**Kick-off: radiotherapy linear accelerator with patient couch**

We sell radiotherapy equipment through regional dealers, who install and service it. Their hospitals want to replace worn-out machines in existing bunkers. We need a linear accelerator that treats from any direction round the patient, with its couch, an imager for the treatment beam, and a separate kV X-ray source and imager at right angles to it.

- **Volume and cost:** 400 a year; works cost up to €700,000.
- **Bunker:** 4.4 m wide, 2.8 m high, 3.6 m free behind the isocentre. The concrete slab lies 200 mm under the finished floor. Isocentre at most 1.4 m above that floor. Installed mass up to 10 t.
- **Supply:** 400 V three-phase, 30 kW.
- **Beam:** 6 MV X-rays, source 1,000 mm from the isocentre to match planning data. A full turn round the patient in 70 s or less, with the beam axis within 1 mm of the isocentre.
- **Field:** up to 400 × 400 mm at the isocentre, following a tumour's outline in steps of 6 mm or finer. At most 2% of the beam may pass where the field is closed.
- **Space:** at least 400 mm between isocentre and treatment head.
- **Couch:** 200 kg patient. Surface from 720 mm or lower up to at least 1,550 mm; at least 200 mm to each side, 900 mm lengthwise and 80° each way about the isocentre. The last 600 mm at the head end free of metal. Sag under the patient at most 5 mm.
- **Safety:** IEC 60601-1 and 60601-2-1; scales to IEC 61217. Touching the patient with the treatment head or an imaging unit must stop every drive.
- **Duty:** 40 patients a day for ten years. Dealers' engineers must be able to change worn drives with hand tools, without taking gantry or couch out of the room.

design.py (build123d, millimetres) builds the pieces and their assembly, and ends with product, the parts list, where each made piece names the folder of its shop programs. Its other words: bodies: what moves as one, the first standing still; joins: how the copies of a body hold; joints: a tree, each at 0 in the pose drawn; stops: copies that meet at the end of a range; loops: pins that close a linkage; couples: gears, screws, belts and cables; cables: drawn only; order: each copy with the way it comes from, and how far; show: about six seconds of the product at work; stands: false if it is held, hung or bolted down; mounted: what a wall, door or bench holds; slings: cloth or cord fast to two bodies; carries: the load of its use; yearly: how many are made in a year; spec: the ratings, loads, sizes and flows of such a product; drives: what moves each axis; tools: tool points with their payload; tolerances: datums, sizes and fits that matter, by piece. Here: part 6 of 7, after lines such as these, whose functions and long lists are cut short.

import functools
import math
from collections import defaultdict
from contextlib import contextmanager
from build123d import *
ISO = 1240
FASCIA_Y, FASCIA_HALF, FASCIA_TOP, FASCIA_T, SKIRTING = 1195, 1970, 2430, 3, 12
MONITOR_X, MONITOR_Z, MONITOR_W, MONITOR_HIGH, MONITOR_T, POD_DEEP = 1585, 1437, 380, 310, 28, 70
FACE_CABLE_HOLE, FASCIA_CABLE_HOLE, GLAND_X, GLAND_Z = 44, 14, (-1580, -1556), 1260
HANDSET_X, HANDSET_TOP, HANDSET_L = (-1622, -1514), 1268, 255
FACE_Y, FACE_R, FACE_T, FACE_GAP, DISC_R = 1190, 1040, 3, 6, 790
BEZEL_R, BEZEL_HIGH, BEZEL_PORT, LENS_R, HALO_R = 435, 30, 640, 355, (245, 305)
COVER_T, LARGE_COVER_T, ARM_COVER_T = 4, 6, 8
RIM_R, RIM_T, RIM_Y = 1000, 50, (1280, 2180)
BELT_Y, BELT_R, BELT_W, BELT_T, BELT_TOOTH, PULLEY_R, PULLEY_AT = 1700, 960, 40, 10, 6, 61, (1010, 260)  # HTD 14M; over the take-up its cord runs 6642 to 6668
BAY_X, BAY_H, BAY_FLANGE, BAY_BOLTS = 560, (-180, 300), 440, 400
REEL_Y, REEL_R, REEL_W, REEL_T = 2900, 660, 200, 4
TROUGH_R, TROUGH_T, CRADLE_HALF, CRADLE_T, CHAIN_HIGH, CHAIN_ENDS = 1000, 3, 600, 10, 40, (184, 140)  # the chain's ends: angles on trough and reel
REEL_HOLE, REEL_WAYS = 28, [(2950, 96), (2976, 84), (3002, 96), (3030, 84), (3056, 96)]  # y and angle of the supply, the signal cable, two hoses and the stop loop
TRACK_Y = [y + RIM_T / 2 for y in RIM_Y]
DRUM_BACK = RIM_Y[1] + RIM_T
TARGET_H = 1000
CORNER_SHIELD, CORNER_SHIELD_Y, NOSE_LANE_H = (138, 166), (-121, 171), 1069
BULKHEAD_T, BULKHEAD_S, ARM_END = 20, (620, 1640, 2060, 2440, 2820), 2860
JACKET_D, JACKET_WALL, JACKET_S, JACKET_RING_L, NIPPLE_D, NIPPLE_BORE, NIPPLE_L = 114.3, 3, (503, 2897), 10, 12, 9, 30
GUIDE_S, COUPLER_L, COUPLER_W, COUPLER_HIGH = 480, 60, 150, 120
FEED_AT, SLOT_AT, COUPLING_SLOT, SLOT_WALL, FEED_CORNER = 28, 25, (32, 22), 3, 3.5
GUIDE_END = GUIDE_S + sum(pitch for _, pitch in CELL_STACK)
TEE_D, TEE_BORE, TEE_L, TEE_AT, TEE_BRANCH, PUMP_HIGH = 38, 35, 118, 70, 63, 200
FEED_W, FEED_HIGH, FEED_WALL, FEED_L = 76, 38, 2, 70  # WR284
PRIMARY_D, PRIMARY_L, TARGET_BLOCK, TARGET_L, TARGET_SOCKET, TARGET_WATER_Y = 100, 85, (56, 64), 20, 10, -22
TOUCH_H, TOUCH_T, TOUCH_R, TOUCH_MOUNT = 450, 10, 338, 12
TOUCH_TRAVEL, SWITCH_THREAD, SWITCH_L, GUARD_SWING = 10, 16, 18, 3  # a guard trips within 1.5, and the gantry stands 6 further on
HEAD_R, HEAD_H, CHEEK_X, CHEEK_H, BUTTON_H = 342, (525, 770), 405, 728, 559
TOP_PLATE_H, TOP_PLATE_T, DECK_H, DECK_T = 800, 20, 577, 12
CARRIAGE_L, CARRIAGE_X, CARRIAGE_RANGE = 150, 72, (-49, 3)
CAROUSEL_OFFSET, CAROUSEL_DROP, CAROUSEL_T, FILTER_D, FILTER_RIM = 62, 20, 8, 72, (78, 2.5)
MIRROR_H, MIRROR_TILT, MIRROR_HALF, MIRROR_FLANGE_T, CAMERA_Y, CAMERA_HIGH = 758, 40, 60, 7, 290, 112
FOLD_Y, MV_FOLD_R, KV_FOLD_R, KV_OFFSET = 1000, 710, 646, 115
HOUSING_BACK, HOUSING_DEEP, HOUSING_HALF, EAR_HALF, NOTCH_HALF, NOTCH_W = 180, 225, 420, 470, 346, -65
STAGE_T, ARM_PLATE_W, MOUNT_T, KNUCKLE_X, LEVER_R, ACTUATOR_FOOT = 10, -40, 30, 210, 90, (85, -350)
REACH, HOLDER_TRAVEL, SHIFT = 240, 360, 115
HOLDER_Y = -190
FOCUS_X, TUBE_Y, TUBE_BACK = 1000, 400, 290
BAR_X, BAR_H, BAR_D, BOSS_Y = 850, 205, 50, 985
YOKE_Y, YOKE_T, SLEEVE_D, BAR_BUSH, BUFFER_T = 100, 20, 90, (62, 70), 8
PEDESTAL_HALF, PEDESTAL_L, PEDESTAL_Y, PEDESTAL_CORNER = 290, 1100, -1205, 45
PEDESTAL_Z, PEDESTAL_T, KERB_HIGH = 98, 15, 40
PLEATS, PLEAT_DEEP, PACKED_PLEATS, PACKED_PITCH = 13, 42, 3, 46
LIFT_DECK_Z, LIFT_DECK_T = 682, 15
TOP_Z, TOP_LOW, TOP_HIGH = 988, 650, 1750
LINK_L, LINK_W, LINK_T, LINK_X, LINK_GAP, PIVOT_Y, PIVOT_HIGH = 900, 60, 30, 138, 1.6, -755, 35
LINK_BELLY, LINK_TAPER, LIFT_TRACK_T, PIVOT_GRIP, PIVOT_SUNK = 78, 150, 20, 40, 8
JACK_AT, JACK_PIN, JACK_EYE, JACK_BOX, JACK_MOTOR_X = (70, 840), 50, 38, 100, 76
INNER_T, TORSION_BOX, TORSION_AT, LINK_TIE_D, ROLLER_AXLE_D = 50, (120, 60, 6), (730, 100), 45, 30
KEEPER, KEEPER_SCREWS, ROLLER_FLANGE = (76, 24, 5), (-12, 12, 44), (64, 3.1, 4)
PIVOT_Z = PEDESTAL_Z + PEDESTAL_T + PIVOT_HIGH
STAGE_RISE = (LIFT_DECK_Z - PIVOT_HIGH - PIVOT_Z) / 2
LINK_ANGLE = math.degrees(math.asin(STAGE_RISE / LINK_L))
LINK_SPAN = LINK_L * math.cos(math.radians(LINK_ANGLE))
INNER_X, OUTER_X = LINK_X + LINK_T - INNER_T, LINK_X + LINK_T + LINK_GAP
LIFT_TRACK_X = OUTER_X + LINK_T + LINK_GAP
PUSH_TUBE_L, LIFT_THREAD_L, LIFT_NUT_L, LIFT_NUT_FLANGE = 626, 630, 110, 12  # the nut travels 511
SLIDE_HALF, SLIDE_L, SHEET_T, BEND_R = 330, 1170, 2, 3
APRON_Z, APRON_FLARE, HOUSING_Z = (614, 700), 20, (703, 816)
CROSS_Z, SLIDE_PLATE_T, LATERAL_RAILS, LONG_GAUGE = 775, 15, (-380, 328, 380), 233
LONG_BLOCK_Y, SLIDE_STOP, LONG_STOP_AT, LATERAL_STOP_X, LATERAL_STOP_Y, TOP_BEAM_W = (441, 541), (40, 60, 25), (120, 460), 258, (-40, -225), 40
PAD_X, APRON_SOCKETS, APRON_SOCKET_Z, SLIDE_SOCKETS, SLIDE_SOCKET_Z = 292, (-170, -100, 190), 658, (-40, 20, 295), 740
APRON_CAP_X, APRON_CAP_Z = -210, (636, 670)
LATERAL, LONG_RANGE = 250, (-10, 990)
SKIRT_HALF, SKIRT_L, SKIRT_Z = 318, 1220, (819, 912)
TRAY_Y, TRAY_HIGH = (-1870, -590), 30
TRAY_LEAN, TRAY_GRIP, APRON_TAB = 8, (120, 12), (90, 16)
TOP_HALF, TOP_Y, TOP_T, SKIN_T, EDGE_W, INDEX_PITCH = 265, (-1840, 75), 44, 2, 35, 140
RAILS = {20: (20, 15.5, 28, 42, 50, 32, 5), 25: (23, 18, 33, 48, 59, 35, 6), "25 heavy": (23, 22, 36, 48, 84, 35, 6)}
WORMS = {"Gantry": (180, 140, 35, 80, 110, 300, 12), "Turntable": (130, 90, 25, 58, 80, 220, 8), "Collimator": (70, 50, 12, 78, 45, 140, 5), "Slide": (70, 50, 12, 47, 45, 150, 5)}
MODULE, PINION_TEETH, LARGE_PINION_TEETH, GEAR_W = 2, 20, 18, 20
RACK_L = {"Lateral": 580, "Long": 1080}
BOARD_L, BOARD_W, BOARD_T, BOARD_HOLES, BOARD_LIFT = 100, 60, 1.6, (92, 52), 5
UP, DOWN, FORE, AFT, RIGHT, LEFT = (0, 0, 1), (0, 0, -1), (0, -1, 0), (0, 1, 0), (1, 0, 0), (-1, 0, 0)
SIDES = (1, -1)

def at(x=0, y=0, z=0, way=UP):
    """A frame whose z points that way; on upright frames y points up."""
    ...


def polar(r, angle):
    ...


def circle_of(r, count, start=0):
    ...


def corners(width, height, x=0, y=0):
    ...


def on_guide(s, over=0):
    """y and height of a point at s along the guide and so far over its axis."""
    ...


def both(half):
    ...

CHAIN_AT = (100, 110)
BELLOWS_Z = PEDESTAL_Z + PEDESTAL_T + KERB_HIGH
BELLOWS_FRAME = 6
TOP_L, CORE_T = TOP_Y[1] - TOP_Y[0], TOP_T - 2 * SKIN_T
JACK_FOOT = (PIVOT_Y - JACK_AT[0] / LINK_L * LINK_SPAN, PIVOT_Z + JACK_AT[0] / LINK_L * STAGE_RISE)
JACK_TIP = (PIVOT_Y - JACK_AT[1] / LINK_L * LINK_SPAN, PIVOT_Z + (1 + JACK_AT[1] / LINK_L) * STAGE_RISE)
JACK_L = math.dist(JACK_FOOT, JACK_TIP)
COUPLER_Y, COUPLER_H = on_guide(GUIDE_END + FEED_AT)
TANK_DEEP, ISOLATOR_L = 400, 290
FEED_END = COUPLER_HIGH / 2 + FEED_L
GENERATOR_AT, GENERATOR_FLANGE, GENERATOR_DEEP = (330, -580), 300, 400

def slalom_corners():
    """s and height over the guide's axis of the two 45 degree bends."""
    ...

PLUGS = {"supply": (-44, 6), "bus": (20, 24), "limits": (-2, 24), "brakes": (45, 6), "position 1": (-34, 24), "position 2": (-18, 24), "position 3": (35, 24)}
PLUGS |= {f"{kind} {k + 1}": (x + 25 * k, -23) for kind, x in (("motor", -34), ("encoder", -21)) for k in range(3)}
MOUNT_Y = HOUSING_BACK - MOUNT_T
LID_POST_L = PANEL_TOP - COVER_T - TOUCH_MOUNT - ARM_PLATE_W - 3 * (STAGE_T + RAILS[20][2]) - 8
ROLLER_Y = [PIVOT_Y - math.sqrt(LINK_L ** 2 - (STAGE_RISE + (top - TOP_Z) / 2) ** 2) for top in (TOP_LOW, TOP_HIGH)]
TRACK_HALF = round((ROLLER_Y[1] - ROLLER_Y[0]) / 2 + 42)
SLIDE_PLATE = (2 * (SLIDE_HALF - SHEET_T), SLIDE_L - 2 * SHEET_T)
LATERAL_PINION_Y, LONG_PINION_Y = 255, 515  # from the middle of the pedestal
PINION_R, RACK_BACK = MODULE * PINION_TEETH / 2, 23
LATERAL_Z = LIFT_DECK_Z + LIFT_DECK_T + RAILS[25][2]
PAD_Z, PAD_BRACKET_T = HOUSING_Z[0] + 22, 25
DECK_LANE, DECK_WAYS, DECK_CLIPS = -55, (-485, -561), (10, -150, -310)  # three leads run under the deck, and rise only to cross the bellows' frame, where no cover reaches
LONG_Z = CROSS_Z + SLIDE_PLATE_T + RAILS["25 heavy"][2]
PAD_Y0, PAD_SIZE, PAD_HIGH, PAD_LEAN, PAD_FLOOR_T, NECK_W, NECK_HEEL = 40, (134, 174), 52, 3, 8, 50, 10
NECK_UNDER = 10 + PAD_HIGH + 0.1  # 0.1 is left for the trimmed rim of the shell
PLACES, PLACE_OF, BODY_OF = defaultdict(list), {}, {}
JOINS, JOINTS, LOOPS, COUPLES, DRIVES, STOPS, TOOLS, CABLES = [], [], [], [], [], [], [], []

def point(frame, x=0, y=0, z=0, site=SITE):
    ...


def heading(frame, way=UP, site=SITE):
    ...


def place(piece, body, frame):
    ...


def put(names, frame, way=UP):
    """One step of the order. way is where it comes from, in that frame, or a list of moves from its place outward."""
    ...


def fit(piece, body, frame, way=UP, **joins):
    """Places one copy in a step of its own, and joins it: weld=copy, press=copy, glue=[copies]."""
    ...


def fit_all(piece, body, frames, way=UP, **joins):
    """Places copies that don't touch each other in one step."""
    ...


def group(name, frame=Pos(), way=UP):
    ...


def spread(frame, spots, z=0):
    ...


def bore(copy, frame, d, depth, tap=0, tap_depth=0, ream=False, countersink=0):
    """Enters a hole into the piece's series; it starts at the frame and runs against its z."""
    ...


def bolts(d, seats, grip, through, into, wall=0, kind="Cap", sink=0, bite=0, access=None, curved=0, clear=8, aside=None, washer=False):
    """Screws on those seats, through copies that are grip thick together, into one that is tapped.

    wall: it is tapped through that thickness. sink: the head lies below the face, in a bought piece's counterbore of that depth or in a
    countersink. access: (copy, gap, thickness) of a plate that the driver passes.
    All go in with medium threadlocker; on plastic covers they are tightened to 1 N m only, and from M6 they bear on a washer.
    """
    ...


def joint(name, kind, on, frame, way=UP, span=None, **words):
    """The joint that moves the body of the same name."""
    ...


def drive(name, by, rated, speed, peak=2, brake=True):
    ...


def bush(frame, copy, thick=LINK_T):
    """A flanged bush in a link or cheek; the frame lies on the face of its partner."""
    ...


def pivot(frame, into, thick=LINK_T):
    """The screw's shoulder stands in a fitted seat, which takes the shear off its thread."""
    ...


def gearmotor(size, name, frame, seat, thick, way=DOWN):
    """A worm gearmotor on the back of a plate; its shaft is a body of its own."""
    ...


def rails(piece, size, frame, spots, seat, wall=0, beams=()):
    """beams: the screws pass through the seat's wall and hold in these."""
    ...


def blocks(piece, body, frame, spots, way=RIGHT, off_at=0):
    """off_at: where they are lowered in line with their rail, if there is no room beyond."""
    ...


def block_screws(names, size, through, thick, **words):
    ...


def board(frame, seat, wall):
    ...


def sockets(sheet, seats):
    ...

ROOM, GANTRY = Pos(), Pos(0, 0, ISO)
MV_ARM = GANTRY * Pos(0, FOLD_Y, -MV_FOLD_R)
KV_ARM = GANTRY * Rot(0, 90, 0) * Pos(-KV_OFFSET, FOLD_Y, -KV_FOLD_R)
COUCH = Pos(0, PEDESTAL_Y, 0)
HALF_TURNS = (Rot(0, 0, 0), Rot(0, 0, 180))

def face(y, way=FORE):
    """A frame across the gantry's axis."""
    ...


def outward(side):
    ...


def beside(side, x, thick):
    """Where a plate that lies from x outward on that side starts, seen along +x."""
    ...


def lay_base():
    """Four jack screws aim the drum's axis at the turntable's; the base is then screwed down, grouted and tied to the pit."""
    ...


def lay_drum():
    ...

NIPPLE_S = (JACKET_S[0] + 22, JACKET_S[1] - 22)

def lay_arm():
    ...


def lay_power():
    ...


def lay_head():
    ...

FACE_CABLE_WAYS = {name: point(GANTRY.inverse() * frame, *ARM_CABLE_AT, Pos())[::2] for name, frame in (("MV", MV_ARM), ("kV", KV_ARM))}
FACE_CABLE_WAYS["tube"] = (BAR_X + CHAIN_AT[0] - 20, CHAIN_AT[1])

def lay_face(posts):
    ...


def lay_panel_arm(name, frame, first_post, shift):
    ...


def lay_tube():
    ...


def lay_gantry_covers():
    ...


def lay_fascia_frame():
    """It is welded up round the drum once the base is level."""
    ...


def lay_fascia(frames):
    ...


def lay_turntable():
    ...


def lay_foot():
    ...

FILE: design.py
def lay_lift():
    """Two stacked scissors; the ball screw spreads the two inner frames."""
    near, far, levels = PIVOT_Y, PIVOT_Y - LINK_SPAN, [PIVOT_Z + k * STAGE_RISE / 2 for k in range(5)]
    middle = (near + far) / 2

    def link_pair(x, y, z, angle):
        """The same face of both looks outward."""
        return [at(side * x, y, z, outward(side)) * Rot(0, 0, 90 + side * (angle - 90)) for side in SIDES]

    def faces(y, z, x=LINK_X + LINK_T):
        return [at(side * x, y, z, outward(side)) for side in SIDES]

    def torsion_box(body, level, along):
        seat = link_pair(-INNER_X, near, level, 180 - LINK_ANGLE)[0] * Pos(along, 0)
        box = fit("Torsion box", body, seat, AFT)
        bore(box, seat * at(0, TORSION_BOX[1] / 2, INNER_X, AFT), 4, TORSION_BOX[2])  # vent for welding
        return box

    def frame_of(piece, body, x, y, z, angle, bar, bar_at, bar_from, box=None):
        tie, thick = fit(bar, body, at(bar_from, *bar_at, RIGHT)), INNER_T if box else LINK_T
        pair = [fit(piece, body, frame, weld=[tie, box] if box else tie) for frame in link_pair(x, y, z, angle)]
        for seat, copy in zip(faces(*bar_at, x + thick), pair):
            bore(copy, seat, (ROLLER_AXLE_D if bar == "Roller axle" else LINK_TIE_D) + 0.3, thick)
        if bar == "Roller axle":
            for seat in faces(*bar_at, LIFT_TRACK_X + 3):
                fit("Lift roller", body, seat)
        return pair

    def roller_flanges(axle, level):
        high = sum(ROLLER_FLANGE[1:])
        for seat in faces(far, level, LIFT_TRACK_X + 17 + high):
            bolts(8, [seat], high + 0.2, fit("Roller flange", BODY_OF[axle], seat * Rot(180, 0, 0), DOWN), axle, kind="Countersunk", bite=23)

    def bushes(pair, *spots):
        for spot in spots:
            for seat, copy in zip(faces(*spot), pair):
                bush(seat, copy)

    def pivots(pair, *spots, thick=INNER_T):
        for spot in spots:
            for seat, copy in zip(faces(*spot), pair):
                pivot(seat, copy, thick)

    lift = joint("lift", "slide", "column", COUCH * at(z=LIFT_DECK_Z), UP, (TOP_LOW - TOP_Z, TOP_HIGH - TOP_Z))
    lower_inner = joint("lower inner scissor", "hinge", "column", at(0, near, levels[0]), RIGHT)
    lower_outer = joint("lower outer scissor", "hinge", lower_inner, at(0, middle, levels[1]), RIGHT)
    upper_inner = joint("upper inner scissor", "hinge", lower_outer, at(0, near, levels[2]), RIGHT)
    upper_outer = joint("upper outer scissor", "hinge", lower_inner, at(0, far, levels[2]), RIGHT)
    LOOPS.extend([{"between": ["column", lower_outer], "type": "slot", "at": point(ROOM, 0, far, levels[0]), "axis": heading(ROOM, RIGHT), "along": heading(ROOM, AFT)},
                  {"between": [upper_inner, upper_outer], "at": point(ROOM, 0, middle, levels[3]), "axis": heading(ROOM, RIGHT)},
                  {"between": [upper_outer, lift], "at": point(ROOM, 0, near, levels[4]), "axis": heading(ROOM, RIGHT)},
                  {"between": [lift, upper_inner], "type": "slot", "at": point(ROOM, 0, far, levels[4]), "axis": heading(ROOM, RIGHT), "along": heading(ROOM, AFT)}])

    for side, seat in zip(SIDES, faces(near, levels[0])):
        with group(f"{'right' if side > 0 else 'left'} lift lug"):
            lug = fit("Lower lug", "column", at(beside(side, OUTER_X, LINK_T), near, levels[0], RIGHT))
            bush(seat, lug)
        bolts(10, [at(side * (OUTER_X + LINK_T / 2), near + y, levels[0] - PIVOT_HIGH + 20) for y in both(42)], 20, lug, "Pedestal plate-1", PEDESTAL_T)
    with group(lower_outer):
        pair = frame_of("Lower outer link", lower_outer, OUTER_X, far, levels[0], LINK_ANGLE, "Roller axle", (far, levels[0]), 0)
        bushes(pair, (middle, levels[1]), (near, levels[2]))
    track_y = sum(ROLLER_Y) / 2
    for side in SIDES:
        track = fit("Lower track", "column", at(beside(side, LIFT_TRACK_X, LIFT_TRACK_T), track_y, levels[0], RIGHT), (0, 0, side))
        bolts(10, [at(side * (LIFT_TRACK_X + LIFT_TRACK_T / 2), track_y + y, levels[0] - PIVOT_HIGH + 20) for y in both(TRACK_HALF + 12)], 20, track, "Pedestal plate-1", PEDESTAL_T)
    roller_flanges("Roller axle-1", levels[0])
    with group(lower_inner):
        box = torsion_box(lower_inner, levels[0], TORSION_AT[0])
        lower = [fit("Lower inner link", lower_inner, frame, weld=box) for frame in link_pair(INNER_X, near, levels[0], 180 - LINK_ANGLE)]
    pivots(lower, (near, levels[0]), (middle, levels[1]))

    line = Location(Plane((0, *JACK_FOOT), RIGHT, Vector(0, *JACK_TIP) - Vector(0, *JACK_FOOT)))
    jack = joint("jack", "hinge", lower_inner, line, RIGHT)
    ram = joint("jack ram", "slide", jack, line, UP, (-93, 422))
    spindle = joint("jack screw", "hinge", jack, line)
    LOOPS.append({"between": [ram, upper_inner], "at": point(ROOM, 0, *JACK_TIP), "axis": heading(ROOM, RIGHT)})
    with group("jack"):
        motor = [place("Lift gearmotor", jack, line), place("Lift gearmotor hub", spindle, line)]
        put(motor, line)
        mouth = line * Pos(0, 0, JACK_L - JACK_EYE - PUSH_TUBE_L)
        screw, nut = place("Lift screw", spindle, line), place("Lift nut", ram, mouth)
        put([screw, nut], line)
        JOINS.append([screw, motor[1], "press"])  # keyed, and clamped by the hub's own shrink disc
        with group("jack ram", line):
            tube = fit("Push tube", ram, mouth)
            seat = line * at(-30, 0, JACK_L, RIGHT)
            eye = fit("Jack eye", ram, seat, AFT, weld=tube)
            bore(eye, seat * Pos(0, 0, 60), JACK_PIN + 5, 60, ream=True)
            fit("Jack bush", ram, seat, press=eye)
        bolts(6, [mouth * turn * at(0, 30, 20, AFT) for turn in HALF_TURNS], 5, tube, nut, bite=7, curved=1)  # key the nut
    with group(upper_inner):
        upper = frame_of("Upper inner link", upper_inner, INNER_X, near, levels[2], 180 - LINK_ANGLE, "Roller axle", (far, levels[4]), 0, torsion_box(upper_inner, levels[2], TORSION_AT[1]))
    pivots(upper, (near, levels[2]))
    for spot, pair, inward in ((JACK_FOOT, lower, 180 - LINK_ANGLE), (JACK_TIP, upper, -LINK_ANGLE)):  # each pair of seats is milled in line after welding
        body, ends = BODY_OF[pair[0]], link_pair(INNER_X + INNER_T, *spot, inward)
        for end, copy in zip(ends, pair):
            bore(copy, end, JACK_PIN + 0.06, INNER_T, ream=True)
        for seat in faces(*spot, 30.2):
            fit("Jack spacer", body, seat, [heading(seat.inverse(), (0, 80, 120), Pos())])
        pin = fit("Jack pin", body, ends[0] * Pos(0, 0, -2 * (INNER_X + INNER_T)))
        keeper = fit("Pin keeper", body, ends[0] * Pos((KEEPER_SCREWS[0] + KEEPER_SCREWS[-1]) / 2, 0))
        for u, into in zip(KEEPER_SCREWS, (pin, pin, pair[0])):
            bolts(6, [ends[0] * Pos(u, 0, KEEPER[2])], KEEPER[2], keeper, into, bite=13)
    COUPLES.append({"follows": spindle, "drive": ram, "ratio": -36, "between": [screw, nut], "unit": True})
    drive(lift, motor, 6400, 45, 1.05)  # 46 kN at the screw, over a ratio of 7.15 at the lowest height
    with group(upper_outer, way=[(0, 0, 60), (0, 400, 400)]):
        pair = frame_of("Upper outer link", upper_outer, OUTER_X, far, levels[2], LINK_ANGLE, "Link tie", (far + 0.9 * LINK_SPAN, levels[2] + 0.9 * STAGE_RISE), -OUTER_X - LINK_T)
        bushes(pair, (far, levels[2]), (middle, levels[3]), (near, levels[4]))
    pivots(lower, (far, levels[2]))
    pivots(upper, (middle, levels[3]))
    lugs = fit_all("Upper lug", lift, [seat * Rot(0, 0, 180) for seat in faces(near, levels[4], LINK_X)], FORE)
    pivots(lugs, (near, levels[4]), thick=LINK_T)
    tracks = [fit("Upper track", lift, at(beside(side, LIFT_TRACK_X, LIFT_TRACK_T), track_y, levels[4], RIGHT) * Rot(0, 0, 180), (0, 0, side)) for side in SIDES]
    roller_flanges("Roller axle-2", levels[4])

    kerb = fit("Pedestal kerb", "column", COUCH * at(z=PEDESTAL_Z + PEDESTAL_T))
    bolts(12, spread(PLACE_OF[kerb], [(x, y) for x in both(PEDESTAL_HALF - 28) for y in range(-450, 451, 150)], KERB_HIGH), KERB_HIGH, kerb, "Pedestal plate-1", PEDESTAL_T, sink=13)  # it is the plate's rib
    bellows = place("Bellows", "column", COUCH * at(z=BELLOWS_Z))
    put([bellows, *(place("Bellows hoop", "column", COUCH * at(z=BELLOWS_Z + BELLOWS_FRAME + (k + 1) * PACKED_PITCH)) for k in range(PACKED_PLEATS))], COUCH)
    spots = corners(472, 700)
    bolts(5, spread(COUCH, spots, BELLOWS_Z + BELLOWS_FRAME), BELLOWS_FRAME + KERB_HIGH, [bellows, kerb], "Pedestal plate-1", PEDESTAL_T)
    top = LIFT_DECK_Z + LIFT_DECK_T
    with group("lift deck"):
        deck = fit("Lift deck", lift, COUCH * at(z=LIFT_DECK_Z))
        block_screws(blocks("Couch rail block", lift, COUCH * at(z=LATERAL_Z, way=DOWN), [(x, -y) for x in both(31) for y in LATERAL_RAILS], DOWN), 25, deck, LIFT_DECK_T, sink=6)
        motor = gearmotor("Slide", "lateral pinion", COUCH * at(0, LATERAL_PINION_Y, LIFT_DECK_Z) * Rot(0, 0, -90), deck, LIFT_DECK_T)
        for side, y in zip(SIDES, LATERAL_STOP_Y):
            slide_stop(COUCH * at(side * (LATERAL_STOP_X - LATERAL - SLIDE_STOP[0]), y, top), deck, LIFT_DECK_T)
        board(COUCH * at(-85, 130, LIFT_DECK_Z, DOWN) * Rot(0, 0, 90), deck, LIFT_DECK_T)
        for y in DECK_CLIPS:
            seat = COUCH * at(DECK_LANE, y, LIFT_DECK_Z, DOWN)
            bolts(4, spread(seat, circle_of(16.5, 2), 2), 2, fit("Cable saddle", lift, seat), deck, LIFT_DECK_T, "Button")
    drive("lateral", motor, 480, 45, 1.4)
    for side, lug, track in zip(SIDES, lugs, tracks):
        bolts(10, [at(side * (LINK_X + LINK_T / 2), near + y, top) for y in both(42)], LIFT_DECK_T, deck, lug, 20, "Countersunk", bite=20)
        bolts(10, [at(side * (LIFT_TRACK_X + LIFT_TRACK_T / 2), track_y + y, top) for y in both(TRACK_HALF + 12)], LIFT_DECK_T, deck, track, 20, "Countersunk", bite=20)
    JOINS.append([bellows, deck, "glue"])  # hook-and-loop tape, so that it can be dropped for service
    for name, turn in zip(("foot", "head"), HALF_TURNS):
        apron = fit("Apron side", lift, COUCH * turn * at(0, SLIDE_PLATE[1] / 2, APRON_Z[1], FORE), RIGHT)
        bolts(4, spread(COUCH * turn * at(SLIDE_HALF, 0, top - LIFT_DECK_T / 2, RIGHT), [(y, 0) for y in (-520, 0, 520)]), SHEET_T, apron, deck, kind="Button")
        fit("Apron tab", lift, COUCH * Pos(0, 60) * turn * at(SLIDE_HALF, 0, APRON_Z[1] - APRON_TAB[1] / 2, RIGHT), glue=apron)
        seat = COUCH * turn * at(0, -SLIDE_PLATE[1] / 2, APRON_Z[1], FORE)
        with group(f"apron {name} end", seat, [(0, 0, 200)]):
            end = fit(f"Apron {name} end", lift, seat)
            if name == "foot":
                sockets(end, spread(seat, [(x, APRON_SOCKET_Z - APRON_Z[1]) for x in APRON_SOCKETS], SHEET_T))
                caps = spread(seat, [(APRON_CAP_X, z - APRON_Z[1]) for z in APRON_CAP_Z], SHEET_T)
                for cap in caps:
                    bore(end, cap, 16, SHEET_T)
                fit_all("Blanking cap", lift, caps, snap=end)
        bolts(4, spread(seat, [(x, top - LIFT_DECK_T / 2 - APRON_Z[1]) for x in both(230)], SHEET_T), SHEET_T, end, deck, kind="Button")


def lay_pad(root, end):
    neck = fit("Pad neck", "lateral", root * at(-NECK_W / 2, way=RIGHT), RIGHT)
    bracket = fit("Pad bracket", "lateral", root * Pos(0, -SHEET_T - PAD_BRACKET_T / 2, -15), FORE)
    bolts(6, spread(root * at(way=FORE), circle_of(17, 2), SHEET_T + PAD_BRACKET_T), SHEET_T + PAD_BRACKET_T, [bracket, end], neck, bite=13)
    seat = root * at(0, PAD_Y0 + PAD_SIZE[1] / 2, -10 - PAD_HIGH)
    pad = fit("Control pad", "lateral", seat, AFT)
    wall = root * at(0, PAD_Y0 + PAD_LEAN * 0.7, -10 - 0.3 * PAD_HIGH, AFT) * Rot(math.degrees(math.atan(PAD_LEAN / PAD_HIGH)), 0, 0)
    bolts(5, spread(wall, circle_of(17, 2), COVER_T), COVER_T, pad, neck, kind="Button", curved=1)
    for copy in (end, neck, pad):
        bore(copy, root * at(0, -8, 9, FORE) * Rot(-38, 0, 0), 11, 90)  # cable way
    bore(bracket, root * at(0, -8, 9, FORE) * Rot(-38, 0, 0) * Pos(0, 0, 32), 11, 50)
    for piece, spots in (("Couch thumbwheel", corners(56, 44, 0, -17)), ("Stop button", [(0, 50)])):
        for spot in spread(seat, spots, PAD_HIGH):
            bore(pad, spot, 16, COVER_T)
        fit_all(piece, "lateral", spread(seat, spots, PAD_HIGH), snap=pad)
    floor = fit("Pad floor", "lateral", root * at(0, PAD_Y0 + PAD_SIZE[1] / 2, -NECK_UNDER - PAD_FLOOR_T), DOWN)
    bolts(6, spread(root * at(0, PAD_Y0 - 9, -NECK_UNDER - PAD_FLOOR_T, DOWN), circle_of(15, 2)), PAD_FLOOR_T, floor, neck, kind="Countersunk", bite=14)
    return bracket


def lay_slide_end(name, turn, cross):
    seat, top = COUCH * turn * at(0, -SLIDE_PLATE[1] / 2, HOUSING_Z[0], FORE), CROSS_Z + SLIDE_PLATE_T
    with group(f"slide {name} end", seat, [(0, 0, 200)]):
        end = fit(f"Slide {name} cover", "lateral", seat)
        if name == "foot":
            sockets(end, spread(seat, [(x, SLIDE_SOCKET_Z - HOUSING_Z[0]) for x in SLIDE_SOCKETS], SHEET_T))
        brackets = [lay_pad(COUCH * at(x, SLIDE_L / 2, PAD_Z), end) for x in both(PAD_X) if name == "head"]
    bolts(4, spread(seat, [(x, top - SLIDE_PLATE_T / 2 - HOUSING_Z[0]) for x in both(240)], SHEET_T), SHEET_T, end, cross, kind="Button")
    for bracket in brackets:
        bolts(6, spread(PLACE_OF[bracket], circle_of(15, 2), top - PAD_Z + 15), SLIDE_PLATE_T, cross, bracket, kind="Countersunk", bite=15)


MOTOR_LANE, LANE_Z = 150, CROSS_Z - 17


def slide_stop(frame, through, grip, way=UP):
    """A stop block that stands on the frame, screwed on from behind."""
    stop = fit("Slide stop", BODY_OF[through if isinstance(through, str) else through[0]], frame, way)
    bolts(10, spread(frame * Rot(180, 0, 0), circle_of(16, 2, 90), grip), grip, through, stop, SLIDE_STOP[2], "Countersunk", bite=20)
    return stop

def lay_slides():
    lateral = joint("lateral", "slide", "lift", COUCH * at(z=LATERAL_Z), RIGHT, both(LATERAL))
    along = joint("long", "slide", lateral, COUCH * at(z=LONG_Z), AFT, LONG_RANGE)
    half_pitch, top = math.pi * MODULE / 2, CROSS_Z + SLIDE_PLATE_T

    def rack_screws(copy, into, wall=0):
        length = RACK_L[copy.split()[0]]
        bolts(6, spread(PLACE_OF[copy], [(k * (length - 60) / 6, -13) for k in (-3, -1, 1, 3)], GEAR_W), GEAR_W, copy, into, wall, sink=7)

    with group("cross slide", way=RIGHT):
        cross = fit("Cross plate", lateral, COUCH * at(z=CROSS_Z))
        rack_y = LATERAL_PINION_Y + PINION_R
        riser = fit("Cross frame", lateral, COUCH * at(z=LATERAL_Z), DOWN, glue=cross)
        spots = [(90, -375), (90, 354), *((248, y) for y in (-320, -130, 60, 250, 354))]
        bolts(8, [COUCH * at(side * x, y, top) for side in SIDES for x, y in spots], SLIDE_PLATE_T, cross, riser, sink=9, bite=15)
        rails("Lateral rail", 25, COUCH * at(z=LATERAL_Z, way=DOWN), [(0, -y) for y in LATERAL_RAILS], riser)
        for x in (*both(PAD_X), MOTOR_LANE):  # cable ways
            bore(riser, COUCH * at(x, LATERAL_RAILS[0] - 20, LANE_Z, FORE), 12, 56)
            bore(riser, COUCH * at(x, LATERAL_RAILS[-1] + 20, LANE_Z, AFT), 12, 128)
        lateral_rack = fit("Lateral rack", lateral, COUCH * at(half_pitch, rack_y, LATERAL_Z, DOWN))
        rack_screws(lateral_rack, riser)
        slide = COUCH * at(z=LONG_Z, way=DOWN) * Rot(0, 0, -90)
        for runner in blocks("Long rail block", lateral, slide, [(y, v) for y in LONG_BLOCK_Y for v in both(LONG_GAUGE)], DOWN):  # 12.5 kN at most on each; screws of class 12.9
            bolts(6, spread(PLACE_OF[runner], corners(35, 35), LONG_Z - LATERAL_Z), top - LATERAL_Z, [riser, cross], runner, bite=10)
        catch = slide_stop(COUCH * at(*LONG_STOP_AT, top) * Rot(0, 0, 90), cross, SLIDE_PLATE_T)
        motor = gearmotor("Slide", "long pinion", COUCH * at(0, LONG_PINION_Y, CROSS_Z), cross, SLIDE_PLATE_T)
    drive(along, motor, 480, 45, 1.4)
    for k, (side, y) in enumerate(zip(SIDES, LATERAL_STOP_Y)):
        dog = slide_stop(COUCH * at(side * LATERAL_STOP_X, y, LATERAL_Z, DOWN), [cross, riser], top - LATERAL_Z, outward(side))
        STOPS.append({"joint": lateral, "at": -side * LATERAL, "between": [dog, f"Slide stop-{k + 1}"]})
    lay_slide_end("head", HALF_TURNS[1], cross)
    gear = fit("Pinion", "lateral pinion", PLACE_OF["Slide drive shaft-1"] * Pos(0, 0, WORMS["Slide"][3] - GEAR_W), glue="Slide drive shaft-1")
    COUPLES.append({"follows": "lateral pinion", "drive": lateral, "ratio": -math.degrees(1 / PINION_R), "between": [gear, lateral_rack]})
    with group("long slide", way=FORE):
        frame = fit("Long plate", along, COUCH * at(z=LONG_Z))
        beams = fit_all("Top beam", along, [COUCH * turn * at(TOP_HALF - 5 - TOP_BEAM_W / 2, 0, LONG_Z + SLIDE_PLATE_T) for turn in HALF_TURNS[::-1]])
        for beam in beams:
            bolts(8, spread(PLACE_OF[beam] * Rot(180, 0, 0), [(0, y) for y in both(540)], SLIDE_PLATE_T), SLIDE_PLATE_T, frame, beam, sink=9, bite=15)
        rails("Long rail", "25 heavy", slide, [(0, v) for v in both(LONG_GAUGE)], frame, SLIDE_PLATE_T, beams)
        long_rack = fit("Long rack", along, slide * Pos(LONG_PINION_Y - 155 * half_pitch, PINION_R) * Rot(0, 0, 180))
        rack_screws(long_rack, frame, SLIDE_PLATE_T)
    for side, end in zip(SIDES, LONG_RANGE):
        spot = COUCH * at(LONG_STOP_AT[0], LONG_STOP_AT[1] + side * SLIDE_STOP[0] - end, LONG_Z, DOWN) * Rot(0, 0, -90)
        STOPS.append({"joint": along, "at": end, "between": [slide_stop(spot, frame, SLIDE_PLATE_T, [(side * 250, 0, 0)]), catch]})
    gear = fit("Pinion", "long pinion", PLACE_OF[motor[1]] * Pos(0, 0, WORMS["Slide"][3] - GEAR_W), glue=motor[1])
    COUPLES.append({"follows": "long pinion", "drive": along, "ratio": math.degrees(1 / PINION_R), "between": [gear, long_rack]})

    for name, turn in zip(("foot", "head"), HALF_TURNS):
        cover = fit("Slide side cover", lateral, COUCH * turn * at(0, SLIDE_PLATE[1] / 2, HOUSING_Z[0], FORE), RIGHT)
        bolts(4, spread(COUCH * turn * at(SLIDE_HALF, 0, top - SLIDE_PLATE_T / 2, RIGHT), [(y, 0) for y in (-520, 0, 520)]), SHEET_T, cover, cross, kind="Button")
        if name == "foot":
            lay_slide_end(name, turn, cross)
        skirt = fit("Skirt", along, COUCH * turn * at(z=SKIRT_Z[0]), RIGHT)
        bolts(4, spread(COUCH * turn * at(SKIRT_HALF, 0, LONG_Z + SLIDE_PLATE_T / 2, RIGHT), [(y, 0) for y in (-520, 0, 520)]), SHEET_T, skirt, frame, kind="Button")

    tray = fit("Top tray", along, at(0, sum(TRAY_Y) / 2, TOP_Z - TOP_T - TRAY_HIGH))
    seat = at(0, sum(TOP_Y) / 2, TOP_Z - TOP_T + SKIN_T)
    with group("couch top", way=[(0, 0, 300)]):
        skin = fit("Top skin", along, seat * Pos(0, 0, -SKIN_T))
        edges = fit_all("Top edge", along, [seat * Pos(x, 0) for x in both(TOP_HALF - EDGE_W / 2)], glue=skin)
        ends = fit_all("Top end", along, [seat * Pos(0, y) for y in both((TOP_L - EDGE_W) / 2)], glue=skin)
        core = fit("Top core", along, seat, glue=skin)
        fit("Top skin", along, seat * Pos(0, 0, CORE_T), glue=[*edges, *ends, core])
    for edge, beam in zip(edges, beams):
        for k in range(-6, 7):
            bore(edge, PLACE_OF[edge] * at(EDGE_W / 2, k * INDEX_PITCH, CORE_T / 2, RIGHT), 12, EDGE_W)  # index holes
        spots = spread(PLACE_OF[edge], [(0, k * INDEX_PITCH) for k in (-5.5, -2.5, 1.5)], CORE_T)
        for spot in spots:
            bore(skin, spot * Pos(0, 0, -CORE_T), 19, SKIN_T)
        bolts(8, spots, CORE_T + SKIN_T + LARGE_COVER_T, [edge, tray], beam, sink=7)
    TOOLS.append({"on": "Top skin-2", "at": point(ROOM, 0, sum(TOP_Y) / 2 + 150, TOP_Z), "payload_kg": 200})


lay_turntable()
lay_base()
face_posts = lay_drum()
fascia_frames = lay_fascia_frame()
lay_arm()
lay_power()
lay_head()
lay_face(face_posts)
lay_gantry_covers()
lay_tube()
lay_panel_arm("MV", MV_ARM, 1, both(SHIFT))
lay_panel_arm("kV", KV_ARM, 5, (KV_OFFSET - 190, KV_OFFSET))
lay_fascia(fascia_frames)
lay_foot()
lay_lift()
lay_slides()


# ======== Cables and hoses
def run(body, frame, *spots):
    return [(body, Vector(point(frame, *spot))) for spot in spots]


def cable(d, route, bend=0, finish="black rubber"):
    """A cable from corner to corner of its route; each bend begins so far before its corner."""
    legs = [b - a for (_, a), (_, b) in zip(route, route[1:])]
    room = [leg.length * (0.9 if k in (0, len(legs) - 1) else 0.5) for k, leg in enumerate(legs)]
    through = [(*route[0], legs[0])]
    for k, (body, corner) in enumerate(route[1:-1]):
        setback = min(bend or 5 * d, room[k], room[k + 1])
        through += [(body, corner + side * setback * leg.normalized(), leg) for side, leg in ((-1, legs[k]), (1, legs[k + 1]))]
    through.append((*route[-1], legs[-1]))
    through = [entry for entry, last in zip(through, [None, *through]) if not last or (entry[1] - last[1]).length > 1]
    CABLES.append({"d": d, "finish": finish, "through": [[body, [round(v, 1) for v in spot], [round(v, 3) for v in leg.normalized()]] for body, spot, leg in through]})


def plugged(number, first, *others, rise=24):
    """The start of a route on a plug of that driver board; short tails lead from it to its other plugs."""
    copy = f"Driver board-{number}"
    for other in others:
        cable(2, run(BODY_OF[copy], PLACE_OF[copy], (*PLUGS[first], 8), (*PLUGS[first], 16), (*PLUGS[other], 16), (*PLUGS[other], BOARD_T)), 6)
    return run(BODY_OF[copy], PLACE_OF[copy], (*PLUGS[first], BOARD_T), (*PLUGS[first], rise))


def motor_lead(number, k, *others, **words):
    return plugged(number, f"motor {k}", f"encoder {k}", f"position {k}", *others, **words)


def sweep_of(r, start, end, z, steps=6):
    """The corners of a cable that lies on an arc."""
    return [(*polar(r / math.cos(math.radians(end - start) / steps / 2), start + (end - start) * k / steps), z) for k in range(steps + 1)]


def to_lug(number):
    copy = f"Earth lug-{number}"
    return run(BODY_OF[copy], PLACE_OF[copy], (60, 0, 5), (26, 0, 5))


def to_box(number, u=0, rise=50):
    """The end of a route on a plug of that junction box."""
    copy = f"Junction box-{number}"
    return run(BODY_OF[copy], PLACE_OF[copy], (u, 0, rise), (u, 0, 24))


def at_switch(number, side=1):
    """The start of a route on that touch switch, through the hole in its post."""
    copy = f"Touch switch-{number}"
    return run(BODY_OF[copy], PLACE_OF[copy], (0, 0, -SWITCH_L), (side * 3, 0, -SWITCH_L - 4), (side * 26, 0, -SWITCH_L - 4))


STOP_LOOP = "#e8c818 plastic"
EARTH, GREY, WATER, SLEEVE = "#7fb030 plastic", "#8b8e92 plastic", "#2f62b8 plastic", "#ececea plastic"
CABINET_X, RACK_BACK_Y, BAY_IN = -1250, DRUM_BACK + 330, BAY_X - 175


def wire_base():
    cable(14, run("base", ROOM, (CABINET_X, 2480, 60), (-1100, 2480, 60), (-1000, 2340, 10), (1520, 2340, 10), (1520, 1846, 10), (1520, 1846, 287), (PULLEY_AT[0] + 402, 1846, 287)))
    cable(12, run("base", ROOM, (CABINET_X, 2570, 60), (-1100, 2570, 10), (1200, 2570, 10), (1200, 2570, 250), (1365, 2570, 250)))
    for x, y in zip(both(60), (2420, 2440)):
        cable(6, run("base", ROOM, (CABINET_X, y, 120), (-1100, y, 30), (2 * x, y, 30), (2 * x, 1500, 30), (x, 1400, 100), (x, TRACK_Y[0] + 15, 100)), finish=GREY)

    cable(8, run("base", ROOM, (CABINET_X, 2460, 200), (-1100, 2460, 200)) + to_lug(2), finish=EARTH)

    # The five lines lie side by side in a reverse-bend energy chain, clamped at both its ends. Its bend rolls between reel and trough, 73 degrees for the drum's half turn
    outer, inner = TROUGH_R - CHAIN_HIGH / 2, REEL_R + CHAIN_HIGH / 2

    def chain(y, start, end):
        bend = (outer - inner) / 2
        return (run("base", face(y), *sweep_of(outer, start, 262, 0), (bend, -outer, 0))
                + run("gantry", face(y), (bend, -inner, 0), *sweep_of(inner, 258, end, 0, 9)))

    for y in both(REEL_W / 2 - 18):  # each row of the chain's links is drawn as one strand
        cable(26, chain(REEL_Y + REEL_T + REEL_W / 2 + y, CHAIN_ENDS[0] + 0.9, CHAIN_ENDS[1] + 1.3), 200, "black plastic")
    coil = BULKHEAD_S[-1] - 150
    lines = ((22, "black rubber", [(450, 2760, 200), (500, 2760, 200), (500, RACK_BACK_Y + 6, 200)]),
             (16, GREY, [(-300, 2780, 380), (-500, 2780, 380), (-500, RACK_BACK_Y + 6, 380)]),
             (20, WATER, [(440, 2900, 200), (560, 2760, 120), (560, 2760, COUPLER_H + 105)]),
             (20, WATER, [(60, 2800, 380), (40, *on_guide(coil, 300)), (40, *on_guide(coil, 86))]),
             (6, STOP_LOOP, [(300, 2800, 420), (480, 2800, 420), (480, RACK_BACK_Y, 420)]))
    for (d, finish, end), (y, angle) in zip(lines, REEL_WAYS):
        source = [(1360, y - 100, 300), (1200, y - 100, 300), (1150, y, 12), (-1170, y, 12)] if finish == WATER else [(CABINET_X, y - 120, 1000), (-1170, y - 120, 1000)]
        inward = [(*polar(r, a), 0) for r, a in ((REEL_R + 90, angle + 11), (REEL_R + 90, angle), (REEL_R - 200, angle))]
        cable(d, run("base", ROOM, *source, (-1170, y, ISO + 260), (-outer, y, ISO + 260)) + chain(y, 180, CHAIN_ENDS[1] - 10) + run("gantry", face(y), *inward) + run("gantry", GANTRY, *end), 200, finish)


def wire_drum():
    def drum(d, *spots, **words):
        cable(d, run("gantry", GANTRY, *spots), **words)

    def guide(x, s, over):
        return (x, *on_guide(s, over))

    drum(24, (-BAY_IN, 2560, -330), (-200, 2560, -330), (0, 2560, -390), (200, 2560, -330), (BAY_IN, 2560, -330), finish="#a02820 plastic")
    drum(16, (BAY_IN, 2480, 470), (-300, 2480, 470), (-300, 2480, -60), (-BAY_IN, 2480, -60))
    drum(12, (-660, 2630, -260), (-660, 2780, -260), (-600, 2780, -180), (-520, 2780, -180))
    drum(12, (700, 2630, -300), (700, 2860, -300), (560, 2860, -300), (560, 2860, COUPLER_H - 22.5))
    gun, pump = GUIDE_END + COUPLER_L + TEE_L + 180, GUIDE_END + COUPLER_L + TEE_AT
    drum(12, (420, 2630, -340), (420, 2800, -340), (0, 2860, -380), guide(0, gun, -90), guide(0, gun, -TEE_D / 2))
    drum(8, (-BAY_IN, 2530, 420), (0, 2530, 420), guide(0, pump, 380), guide(0, pump, TEE_BRANCH + PUMP_HIGH))
    x, h = GENERATOR_AT
    drum(12, (640, DRUM_BACK, 220), (640, 2100, 220), (x, 2100, h + 260), (x, 2100, h + 145))
    for s in BULKHEAD_S[2:]:
        y = 2330 + (s - BULKHEAD_S[2]) / 8
        way = [guide(-120, 2400, 100), guide(-120, s - 60, 100), guide(-150, s - 60, 0), guide(-95, s - 60, 0)] if s < 2200 else [guide(-40, s - 60, 300), guide(-40, s - 60, 86)]
        drum(8, (-BAY_IN, y, 400), (way[0][0], y, 400), *way)

    def along_arm(d, side, k, *spots):
        """From a rack through the bulkheads to the nose."""
        x, over = side * 120 + polar(17, 72 * k + 54)[0], 115 + polar(17, 72 * k + 54)[1]
        y = 2290 + 22 * k
        return run("gantry", GANTRY, (side * BAY_IN, y, 490), (x, y, 490), guide(x, 2330 + 22 * k, over), guide(x, spots[0], over), *spots[1:])

    cable(6, along_arm(6, -1, 4, 1600, guide(-104, 1600, 0), guide(-75, 1600, 0)))
    cable(6, along_arm(6, 1, 2, 580, guide(104, 580, 0), guide(75, 580, 0)))
    pump = GUIDE_S - COUPLER_L - TEE_AT
    cable(6, along_arm(6, -1, 0, 560, guide(-110, pump, 200), guide(-45, pump, 200)))
    for side in SIDES:
        upper, lower = (on_guide(*corner) for corner in slalom_corners())
        cable(8, along_arm(8, side, 1, 500, (side * 136, 300, NOSE_LANE_H), (side * 136, 88.5, NOSE_LANE_H)))
        drum(5, (side * 75, 88, 1040), (side * 75, upper[0] - 42, upper[1]))
        drum(5, (side * 75, upper[0] + 42, upper[1]), (side * 75, 300, upper[1]), (side * 75, 300, lower[1]), (side * 75, lower[0] + 42, lower[1]))
    cable(6, along_arm(6, -1, 2, 480, (-100, 320, NOSE_LANE_H), (-100, 120, NOSE_LANE_H), (-100, 120, 950), (-100, -CAROUSEL_OFFSET, 950), (-11, -CAROUSEL_OFFSET, 950)), finish=GREY)
    cable(6, along_arm(6, 1, 4, 470, (150, 310, NOSE_LANE_H), (150, 120, NOSE_LANE_H), (150, 120, 935), (150, -222, 935), (230, -222, 935), (230, -270.5, 930), (187, -270.5, 930)), finish=GREY)
    cable(5, along_arm(5, 1, 3, 460, (92, 320, NOSE_LANE_H), (92, 115, NOSE_LANE_H), (92, 115, 960), (90, 60, 940), (90, 60, 848), (30, 75, 848)), finish=GREY)

    cable(8, run("gantry", GANTRY, (BAY_X, DRUM_BACK + 60, BAY_H[1] + 215), (BAY_X, DRUM_BACK + 60, 550)) + to_lug(3), finish=EARTH)

    # Water, 20 l/min held to 1 K: cooling unit, magnetron, isolator, the guide's jacket, its load, target, the three focus coils, and back
    def to_target(side):
        under_coil = [(side * 123, y, h) for y, h in ((320, NOSE_LANE_H), (118, NOSE_LANE_H), (118, 925), (TARGET_WATER_Y, 925), (TARGET_WATER_Y, TARGET_H))]
        return [guide(side * 120, 500, 115), *under_coil, (side * (TARGET_BLOCK[0] / 2 + NIPPLE_L), TARGET_WATER_Y, TARGET_H)]

    x, nipple, load = FEED_END + ISOLATOR_L / 2, JACKET_D / 2 + NIPPLE_L, (GUIDE_S - FEED_AT, FEED_END + 60)
    drum(12, (BAY_X, 2760, COUPLER_H - 105), (BAY_X, 2760, COUPLER_H - 170), (x, COUPLER_Y, COUPLER_H - 170), (x, COUPLER_Y, COUPLER_H - 42.5), finish=WATER)
    drum(12, (x, COUPLER_Y, COUPLER_H + 42.5), (x, COUPLER_Y, 100), guide(0, NIPPLE_S[1], 190), guide(0, NIPPLE_S[1], nipple), finish=WATER)
    drum(12, guide(0, NIPPLE_S[0], nipple), guide(0, NIPPLE_S[0] + 15, 115), guide(0, NIPPLE_S[0] + 15, load[1]), guide(0, load[0] + FEED_HIGH / 2 + 3, load[1]), finish=WATER)
    drum(12, guide(FEED_W / 2 + 3, *load), guide(120, *load), *to_target(1)[1:], finish=WATER)
    drum(12, *to_target(-1)[::-1], guide(-120, 1730, 115), guide(40, BULKHEAD_S[2] - 240, 170), guide(40, BULKHEAD_S[2] - 240, 86), finish=WATER)
    for s, onward in zip(BULKHEAD_S[2:], BULKHEAD_S[3:]):
        drum(12, guide(40, s - 170, 86), guide(40, s - 170, 140), guide(120, s - 70, 115), guide(120, s + 90, 115), guide(40, onward - 240, 140), guide(40, onward - 240, 86), finish=WATER)

    # Into the head: a loop that rolls inside the slewing ring, 73 degrees for the head's half turn
    def into_head(d, finish, rise):
        loop = run("collimator", GANTRY, (*polar(104, 160), 827 + rise), *sweep_of(104, 130, -25, 827 + rise, 5), (82 + rise, -110, 827 + rise), (82 + rise, -110, 720), (60, -180, 690)) + to_box(1, rise)
        way = [(110 - rise, 300, NOSE_LANE_H), (110 - rise, 120, NOSE_LANE_H), (110 - rise, 120, 965), (106 - rise, 76, 945), (106 - rise, 76, 852), (*polar(156, 46), 844 + rise), *sweep_of(156, 64, 160, 827 + rise, 5)]
        cable(d, along_arm(d, 1, rise / 16, 520, *way) + loop, 28, finish)

    into_head(9, "black rubber", 0)
    into_head(5, STOP_LOOP, 8)
    over = GANTRY * at(z=DECK_H + DECK_T)
    cable(6, plugged(2, "bus", "supply", rise=45) + to_box(1, 20), finish=GREY)
    cable(6, plugged(1, "bus", "supply", rise=60) + run("collimator", over, (-100, 215, 128), (-100, -225, 128), (-60, -225, 60)) + to_box(1, -20), finish=GREY)
    for name, turn, number, side in zip("AB", HALF_TURNS, (2, 1), SIDES):
        frame = over * turn
        cable(3, to_box(1, 14 * side)[::-1] + run("collimator", over, (side * 130, -150, 75), (side * 250, -130, 75))
              + run(f"leaf carriage {name}", over, (side * 300, -110, 75), (side * 300, -40, 75), (side * (CARRIAGE_X + CARRIAGE_L + 58), -40, 75)), 30, GREY)
        cable(4, motor_lead(number, 3) + run("collimator", frame, (116, -205, 28), (60, -205, 17), (40, -180, 17), (-3, -180, 17)), finish=GREY)
        bore("Head deck-1", frame * Pos(228, -195), 16, DECK_T)
        cable(4, motor_lead(number, 1, "brakes") + run("collimator", frame, (228, -195, 34), (228, -195, -29), (180, -60, -29), (180, 3, -29)), finish=GREY)
    # The stop loop leaves the junction box, passes the four touch switches and comes back
    z = TOUCH_H + TOUCH_T + TOUCH_MOUNT + SWITCH_L + 4 - DECK_H - DECK_T
    down = to_box(1, 4, 60)[::-1] + run("collimator", over, (232, -193, 60), (232, -193, z))
    cable(2.5, down + at_switch(1)[::-1], finish=STOP_LOOP)
    cable(2.5, at_switch(1, -1) + at_switch(2, -1)[::-1], finish=STOP_LOOP)
    cable(2.5, at_switch(2) + run("collimator", over, *sweep_of(306, 30, 150, z)) + at_switch(4, -1)[::-1], 60, STOP_LOOP)
    cable(2.5, at_switch(4) + at_switch(3)[::-1], finish=STOP_LOOP)
    cable(2.5, at_switch(3, -1) + run("collimator", over, *sweep_of(306, 210, 305, z)) + down[::-1], 60, STOP_LOOP)
    button, z = PLACE_OF["Head button-1"], BUTTON_H - DECK_H - DECK_T
    bore("Head cover-1", button * at(HEAD_R + 1, way=RIGHT), 4, COVER_T + 2)
    cable(2.5, down[:-1] + run("collimator", over, (232, -193, z), (190, -262, z)) + run("collimator", button, (300, 0, 0), (HEAD_R, 0, 0)), finish=STOP_LOOP)
    cable(4, motor_lead(1, 2) + run("collimator", over, (-116, 225, 60), (-116, 225, 194), (-95, 205, 194), (-95, 167, 194)), finish=GREY)
    cable(4, to_box(1, -8)[::-1] + run("collimator", over, (-8, -CAMERA_Y, 50), (-8, -CAMERA_Y, TOP_PLATE_H - CAMERA_HIGH - DECK_H - DECK_T)), finish=GREY)
    cable(5, run("gantry", GANTRY, (-500, DRUM_BACK, 250), (-500, 2000, 250), (-60, 1400, 0), (-60, FACE_Y - 22, 0), (-sum(HALO_R) / 2, FACE_Y - 22, 0), (-sum(HALO_R) / 2, FACE_Y - 2 * FACE_T - 4, 0)))


def wire_panel_arm(name, frame, box, rack_x, via):
    (x, h), upper, lower, switch = FACE_CABLE_WAYS[name], 2 * box - 1, 2 * box, 4 * box - 3
    for d, finish, u in ((10, "black rubber", -5), (5, STOP_LOOP, 6)):
        cable(d, run("gantry", GANTRY, (rack_x + u, DRUM_BACK, 200), (rack_x + u, 2000, 200), via, (x, 1420, h)) + run("gantry", frame, (150 + u, 300, -105), (150 + u, 90, -105)) + to_box(box, 2 * u, 75), finish=finish)
    for number in (upper, lower):
        cable(6, plugged(number, "supply", "bus", rise=50) + to_box(box), finish=GREY)
    actuator = next(PLACE_OF[copy] for copy in BODY_OF if BODY_OF[copy] == f"{name} actuator")
    cable(6, motor_lead(lower, 1, "limits", rise=40) + run("gantry", frame, (140, 60, -330)) + run(f"{name} actuator", actuator, (115, 0, 48), (85, 0, 48)), finish=GREY)
    # Flat cables roll between the plates of each slide
    fold, reach, panel = (f"{name} {body}" for body in ("fold", "reach", "shift"))
    w = [ARM_PLATE_W + k * (STAGE_T + RAILS[20][2]) for k in range(4)]

    bore(next(copy for copy in BODY_OF if BODY_OF[copy] == fold and "cover" in copy), frame * at(55, -60, ARM_PLATE_W), 30, COVER_T)

    def to_arm(x):
        return run("gantry", frame, (x, 20, -170), (x, 50, -70)) + run(fold, frame, (x, 0, -55), (x, -60, -55), (x, -60, w[0] + STAGE_T + 3))

    def to_reach(x):
        lane = x + 54
        return to_arm(x) + run(fold, frame, (x, -330, -27)) + run(reach, frame, (x, -330, w[1] - 3), (x + 12, -100, w[1] - 5), (x + 12, -42, w[1] - 5), (lane, -42, 14), (lane, -100, 11), (lane, -640, 11))

    def to_panel(x):
        return to_reach(x) + run(panel, frame, (x + 90, -640, w[3] - 5), (x + 168, -360, w[3] - 12), (x + 168, -120, w[3] - 12))

    cable(3, motor_lead(upper, 1, "brakes", rise=90) + to_arm(47) + run(fold, frame, (47, -475, -27), (0, -475, -13), (0, -442, -13)), finish=GREY)
    cable(3, motor_lead(upper, 2, rise=90) + to_reach(52) + run(reach, frame, (106, -675, 11), (0, -675, 25), (0, -642, 25)), finish=GREY)
    cable(3, motor_lead(upper, 3, rise=90) + to_panel(56)[:-1] + run(panel, frame, (200, HOLDER_Y, w[3] - 17), (SHIFT + 47, HOLDER_Y, w[3] - 17)), finish=GREY)
    cable(3, to_box(box, -20, 90)[::-1] + to_panel(60) + run(panel, frame, (228, -120, w[3] + 30), (228, -150, w[3] + 30)))  # the detector's supply and image fibre
    z = w[3] + 8 + LID_POST_L - SWITCH_L - 4
    cable(3, to_box(box, 20, 90)[::-1] + to_panel(64) + run(panel, frame, (232, -120, z)) + at_switch(switch, -1)[::-1], finish=STOP_LOOP)
    for a, out, b, into in ((0, 1, 1, 1), (1, -1, 3, 1), (3, -1, 2, -1)):
        cable(2.5, at_switch(switch + a, out) + at_switch(switch + b, into)[::-1], finish=STOP_LOOP)
    cable(2.5, at_switch(switch + 2) + at_switch(switch, -1)[::-1], finish=STOP_LOOP)
    for k, x in enumerate(both(NOTCH_HALF + 25), 2):
        cable(3, plugged(lower, f"motor {k}") + run("gantry", frame, (170 + x / 30, MOUNT_Y - 40, -165), (170 + x / 30, MOUNT_Y - 35, -140), (0.92 * x, MOUNT_Y - 35, -140), (0.92 * x, 100, -60), (x, 60, -25), (x, HOUSING_BACK - HOUSING_DEEP + 30, -25)))


def wire_tube():
    x, h = BAR_X + CHAIN_AT[0], CHAIN_AT[1]
    bore("Tube rear cover-1", GANTRY * at(x, 690, h + 6, AFT), 56, 70)
    bore("Tube yoke-1", GANTRY * at(x, TUBE_Y + YOKE_Y + YOKE_T, h, AFT), 36, YOKE_T)
    # Both lines pass under the bar tie's way and rise outside it
    start = [(GENERATOR_AT[0], y, GENERATOR_AT[1]) for y in (RIM_Y[1] - GENERATOR_DEEP, 1600)]
    cable(30, run("gantry", GANTRY, *start, (560, 1600, -BAR_H - 85), (x - 22, 1600, -BAR_H - 85), (x - 20, 1520, h), (x - 20, 1170, h), (x, 1130, h), (x, 1010, h), (x, 1010, 400))
          + run("kV tube", GANTRY, (x, 735, 400), (x, 735, h), (x, TUBE_Y + YOKE_Y - 10, h)), 110, SLEEVE)  # its link chain is drawn as a smooth sleeve
    switch, low = PLACE_OF["Guard switch-1"], h - 16.5
    cable(2.5, run("gantry", GANTRY, (660, DRUM_BACK, 260), (660, 1900, 260), (660, 1560, -BAR_H - 75), (x - 22, 1560, -BAR_H - 75), (x - 20, 1480, low), (x - 20, 1170, low), (x, 1130, low), (x, 993, low), (x, 993, 383))
          + run("kV tube", GANTRY, (x, 752, 383), (x, 752, low), (x, 590, low), (x, 590, -225)) + run("kV tube", switch, (50, 0, 8), (12, 0, 8)), 100, STOP_LOOP)


def wire_fascia():
    front = FASCIA_Y - POD_DEEP
    cable(8, run("base", ROOM, (-MONITOR_X, 2400, 900), (-MONITOR_X, 1400, 900), (-MONITOR_X, 1400, MONITOR_Z), (-MONITOR_X, front, MONITOR_Z)), 150, GREY)
    cable(8, run("base", ROOM, (CABINET_X, 2520, 60), (-1080, 2520, 60), (-980, 2370, 6), (MONITOR_X, 2370, 6), (MONITOR_X, 1300, 6), (MONITOR_X, 1300, MONITOR_Z), (MONITOR_X, front, MONITOR_Z)), finish=GREY)
    for x, gland in zip(HANDSET_X, GLAND_X):
        y = front - 17
        bore("Monitor pod-2", at(gland, front + 30, MONITOR_Z - 230, DOWN), 12, 22)
        cable(8, run("base", ROOM, (x, y, HANDSET_TOP - HANDSET_L), (x, y, 760), (x - 45, y, 600), (x - 10, y + 10, 520), (x + 45, y + 25, 590), (gland, front + 30, 800), (gland, front + 30, GLAND_Z),
                     (gland, 1340, GLAND_Z), (gland, 1340, 800), (gland, 2400, 800)), finish=SLEEVE)
